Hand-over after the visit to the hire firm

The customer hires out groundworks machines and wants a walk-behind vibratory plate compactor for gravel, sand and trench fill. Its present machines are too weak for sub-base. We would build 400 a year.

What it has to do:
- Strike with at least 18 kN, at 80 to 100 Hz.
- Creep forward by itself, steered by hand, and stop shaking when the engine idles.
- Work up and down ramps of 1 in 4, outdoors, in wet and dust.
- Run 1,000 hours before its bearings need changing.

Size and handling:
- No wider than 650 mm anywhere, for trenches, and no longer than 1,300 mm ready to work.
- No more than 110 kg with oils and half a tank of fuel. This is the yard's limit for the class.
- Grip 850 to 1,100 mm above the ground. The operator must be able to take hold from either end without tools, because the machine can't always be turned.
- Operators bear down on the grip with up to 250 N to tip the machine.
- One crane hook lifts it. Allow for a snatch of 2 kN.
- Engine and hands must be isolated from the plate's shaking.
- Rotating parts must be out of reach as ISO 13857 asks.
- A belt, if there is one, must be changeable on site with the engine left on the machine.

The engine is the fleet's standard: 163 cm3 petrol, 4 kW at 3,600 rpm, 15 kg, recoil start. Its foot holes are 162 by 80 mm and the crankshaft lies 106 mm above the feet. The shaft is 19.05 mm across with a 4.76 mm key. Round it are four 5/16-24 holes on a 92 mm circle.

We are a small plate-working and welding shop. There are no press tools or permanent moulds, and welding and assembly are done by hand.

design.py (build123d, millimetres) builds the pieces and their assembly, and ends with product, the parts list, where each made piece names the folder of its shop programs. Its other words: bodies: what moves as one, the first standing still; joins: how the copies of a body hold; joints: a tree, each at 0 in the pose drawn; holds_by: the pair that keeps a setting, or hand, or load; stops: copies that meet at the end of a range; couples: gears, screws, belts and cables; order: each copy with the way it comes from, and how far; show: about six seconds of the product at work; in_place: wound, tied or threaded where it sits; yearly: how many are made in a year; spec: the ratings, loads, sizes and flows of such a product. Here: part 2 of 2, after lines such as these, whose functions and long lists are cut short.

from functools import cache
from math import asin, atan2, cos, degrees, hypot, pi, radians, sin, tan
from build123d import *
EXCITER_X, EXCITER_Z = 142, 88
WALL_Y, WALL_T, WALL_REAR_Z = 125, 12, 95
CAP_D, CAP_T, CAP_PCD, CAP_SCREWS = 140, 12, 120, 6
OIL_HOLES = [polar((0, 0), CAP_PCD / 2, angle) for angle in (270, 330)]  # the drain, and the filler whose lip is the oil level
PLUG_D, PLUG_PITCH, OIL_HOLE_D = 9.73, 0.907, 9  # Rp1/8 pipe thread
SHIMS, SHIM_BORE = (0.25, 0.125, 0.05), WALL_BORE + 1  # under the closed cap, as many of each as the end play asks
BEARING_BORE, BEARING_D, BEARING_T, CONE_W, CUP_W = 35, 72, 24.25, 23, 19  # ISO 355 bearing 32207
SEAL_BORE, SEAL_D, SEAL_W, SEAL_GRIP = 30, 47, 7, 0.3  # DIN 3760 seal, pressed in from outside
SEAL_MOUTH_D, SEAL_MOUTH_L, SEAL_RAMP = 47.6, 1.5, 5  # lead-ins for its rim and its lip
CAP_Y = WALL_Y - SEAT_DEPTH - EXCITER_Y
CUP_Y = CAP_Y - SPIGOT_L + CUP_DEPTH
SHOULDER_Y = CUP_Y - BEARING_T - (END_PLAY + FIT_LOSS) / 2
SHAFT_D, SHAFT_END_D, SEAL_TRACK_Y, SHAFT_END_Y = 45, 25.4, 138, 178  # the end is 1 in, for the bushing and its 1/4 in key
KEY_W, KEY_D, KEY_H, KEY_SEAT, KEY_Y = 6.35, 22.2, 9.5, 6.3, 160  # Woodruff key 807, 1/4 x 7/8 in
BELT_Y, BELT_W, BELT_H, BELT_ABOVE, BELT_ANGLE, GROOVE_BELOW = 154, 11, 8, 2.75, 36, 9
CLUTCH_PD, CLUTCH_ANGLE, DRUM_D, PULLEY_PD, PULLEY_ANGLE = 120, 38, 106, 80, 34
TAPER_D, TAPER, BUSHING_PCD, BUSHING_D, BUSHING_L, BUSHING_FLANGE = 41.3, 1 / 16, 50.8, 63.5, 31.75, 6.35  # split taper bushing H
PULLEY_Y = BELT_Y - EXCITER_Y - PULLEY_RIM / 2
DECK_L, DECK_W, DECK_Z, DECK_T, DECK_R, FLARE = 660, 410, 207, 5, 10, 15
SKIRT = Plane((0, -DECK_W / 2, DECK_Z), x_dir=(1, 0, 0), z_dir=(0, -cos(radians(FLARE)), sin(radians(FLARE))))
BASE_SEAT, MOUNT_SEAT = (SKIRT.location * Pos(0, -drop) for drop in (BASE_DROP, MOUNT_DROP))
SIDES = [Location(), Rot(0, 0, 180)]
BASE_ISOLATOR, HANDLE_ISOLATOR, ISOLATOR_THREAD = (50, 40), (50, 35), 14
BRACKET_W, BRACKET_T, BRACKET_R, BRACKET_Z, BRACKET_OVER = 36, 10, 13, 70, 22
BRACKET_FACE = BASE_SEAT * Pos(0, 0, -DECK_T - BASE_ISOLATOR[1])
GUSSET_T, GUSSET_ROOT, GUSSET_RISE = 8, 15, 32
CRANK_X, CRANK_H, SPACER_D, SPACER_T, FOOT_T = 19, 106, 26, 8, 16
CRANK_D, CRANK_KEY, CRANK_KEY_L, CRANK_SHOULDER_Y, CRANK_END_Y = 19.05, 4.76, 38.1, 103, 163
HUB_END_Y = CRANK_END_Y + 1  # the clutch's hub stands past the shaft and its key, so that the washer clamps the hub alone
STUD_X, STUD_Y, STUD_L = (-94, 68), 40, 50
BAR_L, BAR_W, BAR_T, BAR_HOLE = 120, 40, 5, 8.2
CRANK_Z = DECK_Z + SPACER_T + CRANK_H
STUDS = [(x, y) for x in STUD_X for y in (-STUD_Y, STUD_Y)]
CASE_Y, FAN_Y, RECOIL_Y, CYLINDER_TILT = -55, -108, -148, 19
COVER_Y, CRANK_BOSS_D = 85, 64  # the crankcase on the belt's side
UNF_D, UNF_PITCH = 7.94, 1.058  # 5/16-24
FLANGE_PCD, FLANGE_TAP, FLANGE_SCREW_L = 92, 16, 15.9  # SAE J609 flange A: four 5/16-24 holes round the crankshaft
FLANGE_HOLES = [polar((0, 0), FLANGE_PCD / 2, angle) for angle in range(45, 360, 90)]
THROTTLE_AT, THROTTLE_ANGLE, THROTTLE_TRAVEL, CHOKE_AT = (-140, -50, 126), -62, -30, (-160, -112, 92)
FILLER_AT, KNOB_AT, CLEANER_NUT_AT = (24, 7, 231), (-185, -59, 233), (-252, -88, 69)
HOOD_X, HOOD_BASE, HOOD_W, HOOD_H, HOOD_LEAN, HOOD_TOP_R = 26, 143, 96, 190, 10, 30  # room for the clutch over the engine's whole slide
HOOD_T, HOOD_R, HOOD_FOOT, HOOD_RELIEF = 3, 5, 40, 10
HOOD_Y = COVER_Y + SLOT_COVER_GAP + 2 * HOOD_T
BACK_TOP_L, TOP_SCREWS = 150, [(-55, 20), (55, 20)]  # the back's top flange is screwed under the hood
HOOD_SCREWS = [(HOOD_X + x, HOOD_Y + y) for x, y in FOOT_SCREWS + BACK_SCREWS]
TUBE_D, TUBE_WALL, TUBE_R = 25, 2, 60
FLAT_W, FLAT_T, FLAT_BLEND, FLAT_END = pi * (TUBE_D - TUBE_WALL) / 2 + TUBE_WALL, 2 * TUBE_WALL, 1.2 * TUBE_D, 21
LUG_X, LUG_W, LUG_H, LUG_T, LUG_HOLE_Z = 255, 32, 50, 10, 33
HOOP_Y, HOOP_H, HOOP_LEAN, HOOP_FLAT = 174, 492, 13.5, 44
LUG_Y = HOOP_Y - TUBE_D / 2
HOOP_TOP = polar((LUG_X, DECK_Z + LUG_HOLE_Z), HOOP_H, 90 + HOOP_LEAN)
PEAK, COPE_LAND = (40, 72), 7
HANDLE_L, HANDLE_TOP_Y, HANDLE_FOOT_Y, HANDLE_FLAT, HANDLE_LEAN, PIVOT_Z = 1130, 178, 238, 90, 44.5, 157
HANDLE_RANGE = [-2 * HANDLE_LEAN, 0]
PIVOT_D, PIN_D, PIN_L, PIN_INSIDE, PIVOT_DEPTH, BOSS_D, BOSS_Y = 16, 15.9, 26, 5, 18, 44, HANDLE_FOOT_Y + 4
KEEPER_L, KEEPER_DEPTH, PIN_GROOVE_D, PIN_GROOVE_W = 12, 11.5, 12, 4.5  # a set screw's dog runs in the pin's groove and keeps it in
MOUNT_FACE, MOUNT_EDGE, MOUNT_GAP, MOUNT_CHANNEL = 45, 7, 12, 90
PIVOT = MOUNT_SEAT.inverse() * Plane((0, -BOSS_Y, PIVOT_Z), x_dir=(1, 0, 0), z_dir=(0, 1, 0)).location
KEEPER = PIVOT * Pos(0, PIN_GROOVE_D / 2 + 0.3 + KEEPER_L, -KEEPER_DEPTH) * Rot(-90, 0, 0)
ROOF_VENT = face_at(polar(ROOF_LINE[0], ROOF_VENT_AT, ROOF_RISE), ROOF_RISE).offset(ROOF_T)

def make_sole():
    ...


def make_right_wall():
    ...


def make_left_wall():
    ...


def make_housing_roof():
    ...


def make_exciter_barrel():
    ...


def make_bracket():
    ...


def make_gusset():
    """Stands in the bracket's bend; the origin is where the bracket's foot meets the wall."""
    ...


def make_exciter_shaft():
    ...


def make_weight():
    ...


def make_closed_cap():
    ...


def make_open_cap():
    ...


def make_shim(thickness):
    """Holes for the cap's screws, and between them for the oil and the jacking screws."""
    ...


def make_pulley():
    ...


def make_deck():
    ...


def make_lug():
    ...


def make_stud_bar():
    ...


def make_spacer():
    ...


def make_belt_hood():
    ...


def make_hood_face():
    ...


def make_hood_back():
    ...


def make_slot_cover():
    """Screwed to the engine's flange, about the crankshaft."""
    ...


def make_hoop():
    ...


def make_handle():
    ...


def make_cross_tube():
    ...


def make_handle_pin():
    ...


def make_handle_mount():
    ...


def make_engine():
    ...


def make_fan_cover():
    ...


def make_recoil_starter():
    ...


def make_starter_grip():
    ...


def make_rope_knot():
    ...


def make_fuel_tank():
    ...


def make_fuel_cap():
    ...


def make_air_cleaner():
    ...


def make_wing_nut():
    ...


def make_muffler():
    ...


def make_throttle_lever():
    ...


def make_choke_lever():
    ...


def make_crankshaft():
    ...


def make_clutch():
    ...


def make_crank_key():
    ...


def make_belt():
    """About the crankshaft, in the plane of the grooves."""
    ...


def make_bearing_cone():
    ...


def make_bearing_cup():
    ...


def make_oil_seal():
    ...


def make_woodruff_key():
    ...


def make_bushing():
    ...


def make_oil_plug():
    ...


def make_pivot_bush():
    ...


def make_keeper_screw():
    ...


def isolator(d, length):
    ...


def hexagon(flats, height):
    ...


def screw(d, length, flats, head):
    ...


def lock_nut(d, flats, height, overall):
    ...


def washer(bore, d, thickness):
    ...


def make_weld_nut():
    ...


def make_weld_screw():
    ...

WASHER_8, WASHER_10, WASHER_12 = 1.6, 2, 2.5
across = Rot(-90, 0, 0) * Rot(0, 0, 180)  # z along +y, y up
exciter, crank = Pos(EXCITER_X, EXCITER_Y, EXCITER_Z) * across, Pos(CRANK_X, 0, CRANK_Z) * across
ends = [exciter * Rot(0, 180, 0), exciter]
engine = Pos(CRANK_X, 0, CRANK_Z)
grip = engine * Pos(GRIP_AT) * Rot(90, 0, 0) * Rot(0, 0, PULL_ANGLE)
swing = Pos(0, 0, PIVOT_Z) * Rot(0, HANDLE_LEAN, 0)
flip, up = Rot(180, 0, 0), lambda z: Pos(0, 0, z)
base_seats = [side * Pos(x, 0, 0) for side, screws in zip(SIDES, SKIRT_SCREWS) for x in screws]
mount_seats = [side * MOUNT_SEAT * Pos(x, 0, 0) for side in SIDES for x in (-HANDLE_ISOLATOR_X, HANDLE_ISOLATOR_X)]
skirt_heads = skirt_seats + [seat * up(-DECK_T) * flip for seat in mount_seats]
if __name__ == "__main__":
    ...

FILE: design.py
    inner_heads = [seat * BRACKET_FACE * up(-BRACKET_T) * flip for seat in base_seats] + [seat * up(MOUNT_FACE) for seat in mount_seats]
    cap_heads = [end * up(CAP_Y + CAP_T) * place for end in ends for place in PolarLocations(CAP_PCD / 2, CAP_SCREWS)]
    feet = [Pos(x, y, DECK_Z + SPACER_T + FOOT_T) for x, y in STUDS]

    hood_tops = [Pos(HOOD_X + x, HOOD_Y + y, DECK_Z + HOOD_H) for x, y in TOP_SCREWS]
    hood_heads = [Pos(x, y, DECK_Z + HOOD_T) for x, y in HOOD_SCREWS] + [top * up(HOOD_T) for top in hood_tops]
    nut_seats = [Pos(x, y, DECK_Z - DECK_T) for x, y in HOOD_SCREWS] + [top * up(-HOOD_T) for top in hood_tops]
    lugs = [side * Pos(x, LUG_T - LUG_Y, DECK_Z) * Rot(90, 0, 0) for side in SIDES for x in (-LUG_X, LUG_X)]
    walls = [side * Pos(0, WALL_T - WALL_Y, 0) * Rot(90, 0, 0) for side in SIDES]
    bracket, gusset, plug, cone, cup = make_bracket(), make_gusset(), make_oil_plug(), make_bearing_cone(), make_bearing_cup()
    lug, bar, stud, spacer, hoop, pin, mount = make_lug(), make_stud_bar(), make_weld_screw(), make_spacer(), make_hoop(), make_handle_pin(), make_handle_mount()
    bush, keeper = make_pivot_bush(), make_keeper_screw()
    base_isolator, handle_isolator = isolator(*BASE_ISOLATOR), isolator(*HANDLE_ISOLATOR)
    washer_8, washer_10, washer_12 = washer(8.4, 16, WASHER_8), washer(10.5, 20, WASHER_10), washer(13, 28, WASHER_12)
    m6x20, m8x25, m10x20 = screw(6, 20, 10, 4), screw(8, 25, 13, 5.3), screw(10, 20, 16, 6.4)
    cover_screw = screw(UNF_D, FLANGE_SCREW_L, 12.7, 5.2)
    m12x20, m12x25, m12x35 = (screw(12, length, 18, 7.5) for length in (20, 25, 35))
    nut_8, nut_12, weld_nut = lock_nut(8, 13, 6.8, 9.2), lock_nut(12, 18, 10.8, 14.4), make_weld_nut()
    assembly = Compound(children=[
        Location() * make_sole(),  # Sole-1
        walls[0] * make_right_wall(),  # Right wall-1
        walls[1] * make_left_wall(),  # Left wall-1
        Pos(EXCITER_X, 0, EXCITER_Z) * across * make_exciter_barrel(),  # Exciter barrel-1
        Location() * make_housing_roof(),  # Housing roof-1
        *[seat * bracket for seat in base_seats],  # Bracket
        *[seat * Plane.YZ.location * Pos(-WALL_Y, BRACKET_Z + BRACKET_T, -GUSSET_T / 2) * gusset for seat in base_seats],  # Gusset
        ROOF_VENT.location * plug,  # Vent plug-1
        *[ends[0] * Pos(x, y, CAP_Y + CAP_T) * plug for x, y in OIL_HOLES],  # Oil plug
        exciter * make_exciter_shaft(),  # Exciter shaft-1
        exciter * make_weight(),  # Weight-1
        *[end * up(SHOULDER_Y) * cone for end in ends],  # Bearing cone
        *[end * up(CUP_Y - BEARING_T) * cup for end in ends],  # Bearing cup
        ends[0] * up(CAP_Y - sum(SHIMS)) * make_shim(SHIMS[0]),  # Shim gasket-1
        ends[0] * up(CAP_Y - sum(SHIMS[1:])) * make_shim(SHIMS[1]),  # Medium shim-1
        ends[0] * up(CAP_Y - SHIMS[2]) * make_shim(SHIMS[2]),  # Thin shim-1
        ends[0] * up(CAP_Y) * make_closed_cap(),  # Closed cap-1
        ends[1] * up(CAP_Y) * make_open_cap(),  # Open cap-1
        exciter * up(CAP_Y + CAP_T - SEAL_MOUTH_L - SEAL_W) * make_oil_seal(),  # Oil seal-1
        *[head * washer_8 for head in cap_heads + feet],  # Washer M8
        *[head * up(WASHER_8) * m8x25 for head in cap_heads],  # Cap screw
        exciter * Pos(0, SHAFT_END_D / 2 - KEY_SEAT + KEY_D / 2, KEY_Y) * make_woodruff_key(),  # Woodruff key-1
        exciter * up(PULLEY_Y) * make_pulley(),  # Pulley-1
        exciter * up(PULLEY_Y) * make_bushing(),  # Taper bushing-1
        *[exciter * up(PULLEY_Y + BUSHING_L) * place * m6x20 for place in PolarLocations(BUSHING_PCD / 2, 2)],  # Bushing screw
        *[seat * BRACKET_FACE * base_isolator for seat in base_seats],  # Base isolator
        *[seat * handle_isolator for seat in mount_seats],  # Handle isolator
        *[head * washer_12 for head in skirt_heads + inner_heads],  # Washer M12
        *[head * up(WASHER_12) * m12x20 for head in skirt_heads],  # Skirt screw
        *[head * up(WASHER_12) * m12x25 for head in inner_heads],  # Isolator screw
        Location() * make_deck(),  # Deck-1
        *[place * lug for place in lugs],  # Lug
        *[seat * flip * weld_nut for seat in nut_seats],  # Weld nut
        *[Pos(x, 0, DECK_Z - DECK_T - BAR_T) * bar for x in STUD_X],  # Stud bar
        *[Pos(x, y, DECK_Z - DECK_T - BAR_T) * flip * stud for x, y in STUDS],  # Weld screw
        *[Pos(x, y, DECK_Z) * spacer for x, y in STUDS],  # Spacer
        crank * up(HUB_END_Y) * spacer,  # Spacer-5
        *[foot * up(WASHER_8) * nut_8 for foot in feet],  # Engine nut
        engine * make_engine(),  # Engine-1
        engine * make_fan_cover(),  # Fan cover-1
        engine * Pos(0, FAN_Y, 0) * Rot(90, 0, 0) * make_recoil_starter(),  # Recoil starter-1
        grip * make_starter_grip(),  # Starter grip-1
        grip * make_rope_knot(),  # Rope knot-1
        engine * make_fuel_tank(),  # Fuel tank-1
        engine * Pos(FILLER_AT) * make_fuel_cap(),  # Fuel cap-1
        engine * make_air_cleaner(),  # Air cleaner-1
        engine * Pos(KNOB_AT) * make_wing_nut(),  # Air cleaner knob-1
        engine * Pos(CLEANER_NUT_AT) * Rot(0, -90, 0) * hexagon(11, 6),  # Air cleaner nut-1
        engine * make_muffler(),  # Muffler-1
        engine * Pos(THROTTLE_AT) * Rot(0, 0, THROTTLE_ANGLE) * make_throttle_lever(),  # Throttle lever-1
        engine * Pos(CHOKE_AT) * make_choke_lever(),  # Choke lever-1
        crank * make_crankshaft(),  # Crankshaft-1
        crank * Pos(0, CRANK_D / 2 - 0.3, CRANK_END_Y) * make_crank_key(),  # Crank key-1
        crank * make_clutch(),  # Clutch-1
        crank * up(HUB_END_Y + SPACER_T) * screw(UNF_D, 25.4, 12.7, 5.2),  # Clutch screw-1
        engine * Pos(0, BELT_Y, 0) * Rot(90, 0, 0) * make_belt(),  # Belt-1
        Pos(HOOD_X, HOOD_Y, DECK_Z) * make_belt_hood(),  # Belt hood-1
        Pos(HOOD_X, HOOD_Y + HOOD_W, DECK_Z) * Rot(90, 0, 0) * make_hood_face(),  # Hood face-1
        Pos(HOOD_X, HOOD_Y, DECK_Z) * make_hood_back(),  # Hood back-1
        crank * up(COVER_Y) * make_slot_cover(),  # Slot cover-1
        *[crank * Pos(x, y, COVER_Y + HOOD_T) * cover_screw for x, y in FLANGE_HOLES],  # Cover screw
        *[head * washer_10 for head in hood_heads],  # Washer M10
        *[head * up(WASHER_10) * m10x20 for head in hood_heads],  # Hood screw
        *[side * Pos(-LUG_X, 0, DECK_Z + LUG_HOLE_Z) * Rot(0, HOOP_LEAN, 0) * hoop for side in SIDES],  # Guard hoop
        up(HOOP_TOP[1]) * Rot(90, 0, 0) * make_cross_tube(),  # Cross tube-1

        *[place * Pos(0, LUG_HOLE_Z, LUG_T + FLAT_T) * m12x35 for place in lugs],  # Guard bolt
        *[place * Pos(0, LUG_HOLE_Z, 0) * flip * nut_12 for place in lugs],  # Guard nut
        swing * make_handle(),  # Handle-1
        *[side * Pos(0, PIN_INSIDE - HANDLE_FOOT_Y, PIVOT_Z) * Rot(90, 0, 0) * pin for side in SIDES],  # Handle pin
        *[side * MOUNT_SEAT * mount for side in SIDES],  # Handle mount
        *[side * MOUNT_SEAT * PIVOT * bush for side in SIDES],  # Pivot bush
        *[side * MOUNT_SEAT * KEEPER * keeper for side in SIDES],  # Keeper screw
    ])


def copies(name, first, last):
    return [f"{name}-{n}" for n in range(first, last + 1)]


def made(folder, material, finish):
    return {"folder": folder, "material": material, "finish": finish}


def engine_part(material, finish, grams, **more):
    return {"bought": "petrol engine 163 cm3, 4 kW at 3600 rpm, recoil start", "material": material, "finish": finish, "grams": grams, **more}

def thread(male, d, pitch, start, end):
    return {"male": male, "d": d, "pitch": pitch, "from": [0, 0, start], "to": [0, 0, end]}


def locked(size):
    return {"bought": f"ISO4017 {size} with locking and sealing patch"}


def rubber_mount(d, length, shore, grams):
    return {"bought": f"bonded rubber mount {d} x {length}, {shore} Shore A, steel ends tapped M12", "material": "rubber NR", "finish": "black rubber", "grams": grams,
            "threads": [thread(False, 12, 1.75, 0, ISOLATOR_THREAD), thread(False, 12, 1.75, length, length - ISOLATOR_THREAD)]}


def put(names, way=None, travel=40):
    return {"put": [names] if isinstance(names, str) else names, **({"from": list(way), "travel": travel} if way else {})}


def fasten(washers, screws, way):
    return [put(washers, way, 10), put(screws, way, 30)]


def fasten_inside(washers, screws, way, travel, out):
    return [{"put": names, "path": [[travel * v for v in way], out]} for names in (washers, screws)]


ABOVE, BELOW, NEAR, FAR = (0, 0, 1), (0, 0, -1), (0, -1, 0), (0, 1, 0)
OUT_NEAR, OUT_FAR = tuple(SKIRT.z_dir), (0, -SKIRT.z_dir.Y, SKIRT.z_dir.Z)
IN_NEAR, IN_FAR = tuple(-v for v in OUT_NEAR), tuple(-v for v in OUT_FAR)
on_engine = lambda p: [CRANK_X + p[0], p[1], CRANK_Z + p[2]]
ENGINE = ["Engine-1", "Fan cover-1", "Recoil starter-1", "Starter grip-1", "Rope knot-1", "Fuel tank-1", "Fuel cap-1", "Air cleaner-1", "Air cleaner knob-1", "Air cleaner nut-1",
          "Muffler-1", "Throttle lever-1", "Choke lever-1", "Crankshaft-1"]
WALLS = ["Right wall-1", "Left wall-1"]
S235, S355, BLACK = "mild steel S235", "structural steel S355", "#262626 paint"

product = {
    "name": "Vibratory plate compactor",
    "yearly": 400,
    "pieces": {
        "Sole": made("sole", S355, BLACK),
        "Right wall": made("right_wall", S355, BLACK),
        "Left wall": made("left_wall", S355, BLACK),
        "Exciter barrel": made("exciter_barrel", S355, "steel"),
        "Housing roof": made("housing_roof", S355, BLACK),
        "Bracket": made("bracket", S235, BLACK),
        "Gusset": made("gusset", S355, BLACK),
        "Exciter shaft": made("exciter_shaft", "steel C45", "steel"),
        "Weight": made("weight", "cast steel", "steel"),
        "Closed cap": made("closed_cap", "ductile iron", BLACK),
        "Open cap": made("open_cap", "ductile iron", BLACK),  # bedded on anaerobic flange sealant
        "Shim gasket": made("shim", "PET", "brown plastic"),
        "Medium shim": made("medium_shim", "PET", "blue plastic"),
        "Thin shim": made("thin_shim", "PET", "red plastic"),
        "Pulley": made("pulley", "steel C45", "zinc steel"),
        "Deck": made("deck", S235, "zinc steel"),
        "Lug": made("lug", S235, "zinc steel"),
        "Stud bar": made("stud_bar", S235, "zinc steel"),
        "Spacer": made("spacer", S235, "zinc steel"),
        "Belt hood": made("belt_hood", S235, "zinc steel"),
        "Hood face": made("hood_face", S235, "zinc steel"),
        "Hood back": made("hood_back", S235, "zinc steel"),
        "Slot cover": made("slot_cover", S235, "zinc steel"),
        "Guard hoop": made("hoop", S355, "chrome"),
        "Cross tube": made("cross_tube", S355, "chrome"),
        "Handle": made("handle", S355, "chrome"),
        "Handle pin": made("handle_pin", S235, "chrome"),
        "Handle mount": made("handle_mount", "aluminium A356", "aluminium"),
        "Engine": engine_part("aluminium A380", "#808080 paint", 9800, threads=[
            {"male": False, "d": UNF_D, "pitch": UNF_PITCH, "from": [x, COVER_Y, z], "to": [x, COVER_Y - FLANGE_TAP, z]} for x, z in FLANGE_HOLES]),
        "Fan cover": engine_part("steel DC01", "#4a4a4a paint", 700),
        "Recoil starter": engine_part("steel DC01", "#444444 paint", 600),
        "Starter grip": engine_part("PP", "black plastic", 30),
        "Rope knot": engine_part("PA6", "white plastic", 1),
        "Fuel tank": engine_part("steel DC01", "#e6e6e6 paint", 1400),
        "Fuel cap": engine_part("steel DC01", "chrome", 90),
        "Air cleaner": engine_part("PP", "black plastic", 550),
        "Air cleaner knob": engine_part("steel DC01", "zinc steel", 10),
        "Air cleaner nut": engine_part("cold-heading steel C10C", "zinc steel", 4),
        "Muffler": engine_part("steel DC01", "#202020 paint", 1300),
        "Throttle lever": engine_part("steel DC01", "zinc steel", 40),
        "Choke lever": engine_part("PA6", "light grey plastic", 5),
        "Crankshaft": engine_part("steel C45", "steel", 500, threads=[thread(False, UNF_D, UNF_PITCH, CRANK_END_Y, CRANK_END_Y - 24)]),
        "Clutch": {"bought": "centrifugal clutch, 3/4 in bore, A groove of 120, engages at 2000 rpm", "material": "steel C45", "finish": "zinc steel", "grams": 1900},
        "Crank key": {"bought": "square key 3/16 x 1-1/2 in", "material": "steel C45", "finish": "steel"},
        "Clutch screw": {"bought": "hex screw 5/16-24 UNF x 1 in with locking patch", "material": "bolt steel 23MnB4", "finish": "zinc steel", "threads": [thread(True, UNF_D, UNF_PITCH, 0, -25.4)]},
        "Cover screw": {"bought": "hex screw 5/16-24 UNF x 5/8 in with locking patch", "material": "bolt steel 23MnB4", "finish": "zinc steel", "threads": [thread(True, UNF_D, UNF_PITCH, 0, -FLANGE_SCREW_L)]},
        "Belt": {"bought": "cogged V-belt AX32", "material": "rubber CR", "finish": "black rubber"},
        "Bearing cone": {"bought": "tapered roller bearing 32207, cone with rollers", "material": "bearing steel 100Cr6", "finish": "steel"},
        "Bearing cup": {"bought": "tapered roller bearing 32207, cup", "material": "bearing steel 100Cr6", "finish": "steel"},
        "Oil seal": {"bought": "shaft seal DIN 3760 AS 30x47x7, with dust lip, for 0.5 bar", "material": "rubber FKM", "finish": "black rubber"},
        "Woodruff key": {"bought": "Woodruff key 1/4 x 7/8 in", "material": "steel C45", "finish": "steel"},
        "Taper bushing": {"bought": "split taper bushing H, 1 in bore, 1/4 in keyway", "material": "steel C45", "finish": "blackened steel"},
        "Oil plug": {"bought": "magnetic square-head pipe plug R1/8", "material": S235, "finish": "blackened steel", "threads": [thread(True, PLUG_D, PLUG_PITCH, 2, -8)]},
        "Vent plug": {"bought": "square-head pipe plug R1/8 with thread sealant", "material": S235, "finish": "zinc steel", "threads": [thread(True, PLUG_D, PLUG_PITCH, 2, -8)]},
        "Base isolator": rubber_mount(*BASE_ISOLATOR, 55, 180),
        "Handle isolator": rubber_mount(*HANDLE_ISOLATOR, 60, 170),
        "Pivot bush": {"bought": "flanged polymer plain bush 16 x 18 x 9", "material": "PA6-GF30", "finish": "dark grey plastic"},
        "Keeper screw": {"bought": "dog-point set screw ISO 4028 M6x12 with locking patch", "material": "bolt steel 23MnB4", "finish": "zinc steel", "threads": [thread(True, 6, 1, 0, 3 - KEEPER_L)]},
        # Weld screws and nuts are welded bare, and then zinc plated with the piece that they are on
        "Weld screw": {"bought": "weld screw DIN 34817 M8x50, unplated", "material": "cold-heading steel C10C", "finish": "steel", "threads": [thread(True, 8, 1.25, 0, -STUD_L)]},
        "Weld nut": {"bought": "weld nut DIN 929 M10, unplated", "material": "cold-heading steel C10C", "finish": "steel", "threads": [thread(False, 10, 1.5, -1, 8)]},
        "Washer M8": {"bought": "ISO7089 M8"},
        "Washer M10": {"bought": "ISO7089 M10"},
        "Washer M12": {"bought": "flat washer BS 4320 form C, 13 x 28 x 2.5", "material": S235, "finish": "zinc steel"},
        "Bushing screw": locked("M6x20"),
        "Cap screw": locked("M8x25"),
        "Hood screw": locked("M10x20"),
        "Skirt screw": locked("M12x20"),
        "Isolator screw": locked("M12x25"),
        "Guard bolt": {"bought": "ISO4017 M12x35"},
        "Engine nut": {"bought": "ISO7040 M8"},
        "Guard nut": {"bought": "ISO7040 M12"},
    },
    "bodies": {
        "frame": ["Sole-1"],
        "crank": ["Crankshaft-1", "Crank key-1", "Clutch-1", "Spacer-5", "Clutch screw-1"],
        "exciter": ["Exciter shaft-1", "Weight-1", *copies("Bearing cone", 1, 2), "Woodruff key-1", "Pulley-1", "Taper bushing-1", *copies("Bushing screw", 1, 2)],
        "handle": ["Handle-1", *copies("Handle pin", 1, 2)],
        "throttle": ["Throttle lever-1"],
    },
    "joins": [  # all welds are MIG, but the projection welds of the weld screws and nuts
        *[[wall, other, "weld"] for wall in WALLS for other in ("Exciter barrel-1", "Sole-1", "Housing roof-1")],
        ["Housing roof-1", "Sole-1", "weld"],
        *[[f"{piece}-{n}", WALLS[n > 2], "weld"] for piece in ("Bracket", "Gusset") for n in range(1, 6)],
        *[[f"Gusset-{n}", f"Bracket-{n}", "weld"] for n in range(1, 6)],
        ["Weight-1", "Exciter shaft-1", "weld"],
        *[[cone, "Exciter shaft-1", "press"] for cone in copies("Bearing cone", 1, 2)],
        ["Bearing cup-1", "Closed cap-1", "press"], ["Bearing cup-2", "Open cap-1", "press"], ["Oil seal-1", "Open cap-1", "press"],
        ["Closed cap-1", "Right wall-1", "press"], ["Open cap-1", "Left wall-1", "press"],
        ["Taper bushing-1", "Exciter shaft-1", "clamp"],  # the screws draw the slit taper into the pulley, which shuts it
        *[[piece, "Deck-1", "weld"] for piece in copies("Lug", 1, 4) + copies("Weld nut", 1, 6)],
        *[[f"Weld screw-{n}", f"Stud bar-{(n + 1) // 2}", "weld"] for n in range(1, 5)],
        ["Hood face-1", "Belt hood-1", "weld"],
        *[[nut, "Hood back-1", "weld"] for nut in copies("Weld nut", 7, 8)],
        *[["Cross tube-1", hoop, "weld"] for hoop in copies("Guard hoop", 1, 2)],
        *[[pin, "Handle-1", "weld"] for pin in copies("Handle pin", 1, 2)],  # in a jig, on the flat's inner face only
        *[[f"Pivot bush-{n}", f"Handle mount-{n}", "press"] for n in (1, 2)],
    ],
    "joints": [
        {"name": "crank", "type": "hinge", "on": "frame", "moves": "crank", "at": [CRANK_X, 0, CRANK_Z], "axis": FAR},
        {"name": "exciter", "type": "hinge", "on": "frame", "moves": "exciter", "at": [EXCITER_X, 0, EXCITER_Z], "axis": FAR},
        {"name": "handle", "type": "hinge", "on": "frame", "moves": "handle", "at": [0, 0, PIVOT_Z], "axis": FAR, "range": HANDLE_RANGE, "holds_by": "hand"},
        {"name": "throttle", "type": "hinge", "on": "frame", "moves": "throttle", "at": on_engine(THROTTLE_AT), "axis": ABOVE, "range": [THROTTLE_TRAVEL, 0], "holds_by": ["Throttle lever-1", "Engine-1"]},
    ],
    "stops": [{"joint": "handle", "at": end, "between": ["Handle-1", "Handle mount-1"]} for end in HANDLE_RANGE],
    "couples": [{"follows": "exciter", "drive": "crank", "between": ["Pulley-1", "Clutch-1"], "belt": "Belt-1"}],
    "spec": {
        "grams": 105500,
        "work": [{"drive": "crank", "by": "motor", "out": "exciter", "travel": 360 * CLUTCH_PD / PULLEY_PD, "newtons": 5000, "rated": 10600}],  # N mm: 2.8 kW of the engine's 4
        "loads": [{"on": "Weight-1", "newtons": 20000, "way": BELOW}, {"joint": "crank", "newton_metres": 10.6}, {"joint": "handle", "newtons": 250},
                  {"on": "Cross tube-1", "newtons": 2000, "way": ABOVE, "at": [PEAK[0], 0, HOOP_TOP[1] + PEAK[1] - TUBE_D]}],  # snatched up by a hook
    },
    "order": [
        {"group": "housing", "steps": [put("Exciter barrel-1"), put("Right wall-1", NEAR), put("Left wall-1", FAR)]},
        put("Sole-1"), put("@housing", ABOVE), put("Housing roof-1", ABOVE, 180),
        put(copies("Bracket", 1, 2), NEAR), put(copies("Bracket", 3, 5), FAR), put(copies("Gusset", 1, 5), (1, 0, 0), 30),
        put("Vent plug-1", ROOF_VENT.z_dir, 20),  # once the base has cooled from its stress relief, before coolant or wash water can get in
        {"group": "closed cap", "steps": [put("Closed cap-1"), put("Bearing cup-1", FAR)]},
        {"group": "open cap", "steps": [put("Open cap-1"), put("Bearing cup-2", NEAR)]},
        {"group": "shaft", "steps": [put("Exciter shaft-1"), put("Weight-1", BELOW), put("Bearing cone-1", NEAR), put("Bearing cone-2", FAR, 90)]},
        put("Shim gasket-1", NEAR), put("Medium shim-1", NEAR), put("Thin shim-1", NEAR), put("@closed cap", NEAR), *fasten(copies("Washer M8", 1, 6), copies("Cap screw", 1, 6), NEAR),
        put("@shaft", FAR, 320), put("@open cap", FAR, 90), *fasten(copies("Washer M8", 7, 12), copies("Cap screw", 7, 12), FAR), put("Oil seal-1", FAR, 60),
        put("Woodruff key-1", ABOVE, 15), put("Pulley-1", FAR), put("Taper bushing-1", FAR), put(copies("Bushing screw", 1, 2), FAR, 25),
        put(copies("Oil plug", 1, 2), NEAR, 20),
        put(copies("Base isolator", 1, 2), OUT_NEAR), *fasten_inside(copies("Washer M12", 10, 11), copies("Isolator screw", 1, 2), IN_NEAR, 27, SKIRT.y_dir * 120),
        put(copies("Base isolator", 3, 5), OUT_FAR), *fasten_inside(copies("Washer M12", 12, 14), copies("Isolator screw", 3, 5), IN_FAR, 27, SKIRT.y_dir.rotate(Axis.Z, 180) * 120),
        *[{"group": f"bar {n}", "steps": [put(f"Stud bar-{n}"), put(copies("Weld screw", 2 * n - 1, 2 * n), BELOW, 60)]} for n in (1, 2)],
        {"group": "deck", "steps": [
            put("Deck-1"), put(copies("Lug", 1, 4), ABOVE), put(copies("Weld nut", 1, 6), BELOW),
            put(copies("Handle isolator", 1, 2), OUT_NEAR), *fasten(copies("Washer M12", 6, 7), copies("Skirt screw", 6, 7), IN_NEAR),
            put(copies("Handle isolator", 3, 4), OUT_FAR), *fasten(copies("Washer M12", 8, 9), copies("Skirt screw", 8, 9), IN_FAR),
            put("@bar 1", BELOW, 60), put("@bar 2", BELOW, 60), put(copies("Spacer", 1, 4), ABOVE, 50), put(ENGINE, ABOVE, 60),
            *fasten_inside(copies("Washer M8", 13, 14), copies("Engine nut", 1, 2), ABOVE, 17, (-300, 0, 0)),
            *fasten_inside(copies("Washer M8", 15, 16), copies("Engine nut", 3, 4), ABOVE, 17, (300, 0, 0))]},
        put("@deck", ABOVE, 200),
        *fasten(copies("Washer M12", 1, 2), copies("Skirt screw", 1, 2), OUT_NEAR), *fasten(copies("Washer M12", 3, 5), copies("Skirt screw", 3, 5), OUT_FAR),
        put("Slot cover-1", FAR, 90), put(copies("Cover screw", 1, 4), FAR, 20),
        {"group": "guard back", "steps": [put("Hood back-1"), put(copies("Weld nut", 7, 8), BELOW, 20)]},
        put("@guard back", FAR, 90), *fasten(copies("Washer M10", 5, 6), copies("Hood screw", 5, 6), ABOVE),
        put("Crank key-1", ABOVE, 10), put("Clutch-1", FAR, 70), put("Spacer-5", FAR), put("Clutch screw-1", FAR),
        # The belt goes down through the window and over the pulley's free end; for that the engine's nuts are slackened and it is slid forward
        {"put": ["Belt-1"], "in_place": "threaded"},
        {"group": "belt guard", "steps": [put("Belt hood-1"), put("Hood face-1", FAR)]},
        put("@belt guard", FAR, 120), *fasten(copies("Washer M10", 1, 4), copies("Hood screw", 1, 4), ABOVE),
        *fasten_inside(copies("Washer M10", 7, 8), copies("Hood screw", 7, 8), ABOVE, 22, (0, 120, 0)),
        {"group": "engine guard", "steps": [put("Cross tube-1"), put("Guard hoop-1", (-1, 0, 0)), put("Guard hoop-2", (1, 0, 0))]},
        put("@engine guard", ABOVE, 400),
        put(copies("Guard bolt", 1, 2), NEAR), put(copies("Guard nut", 1, 2), FAR, 25), put(copies("Guard bolt", 3, 4), FAR), put(copies("Guard nut", 3, 4), NEAR, 25),
        {"group": "handle", "steps": [put("Handle-1"), put("Handle pin-1", NEAR), put("Handle pin-2", FAR)]},
        put("@handle", ABOVE, 120),
        *[{"group": f"mount {n}", "steps": [put(f"Handle mount-{n}"), put(f"Pivot bush-{n}", way, 20)]} for n, way in ((1, FAR), (2, NEAR))],
        put("@mount 1", NEAR), *fasten(copies("Washer M12", 15, 16), copies("Isolator screw", 6, 7), OUT_NEAR),
        put("@mount 2", FAR), *fasten(copies("Washer M12", 17, 18), copies("Isolator screw", 8, 9), OUT_FAR),
        put(copies("Keeper screw", 1, 2), BELOW, 20),
    ],
    "show": [{"move": {"handle": -2 * HANDLE_LEAN}, "seconds": 1.5}, {"move": {"throttle": THROTTLE_TRAVEL, "crank": 360}, "seconds": 1},
             {"move": {"crank": 1800}, "seconds": 2, "steady": True}, {"move": {"throttle": 0, "handle": 0, "crank": 2160}, "seconds": 1.5}],
}
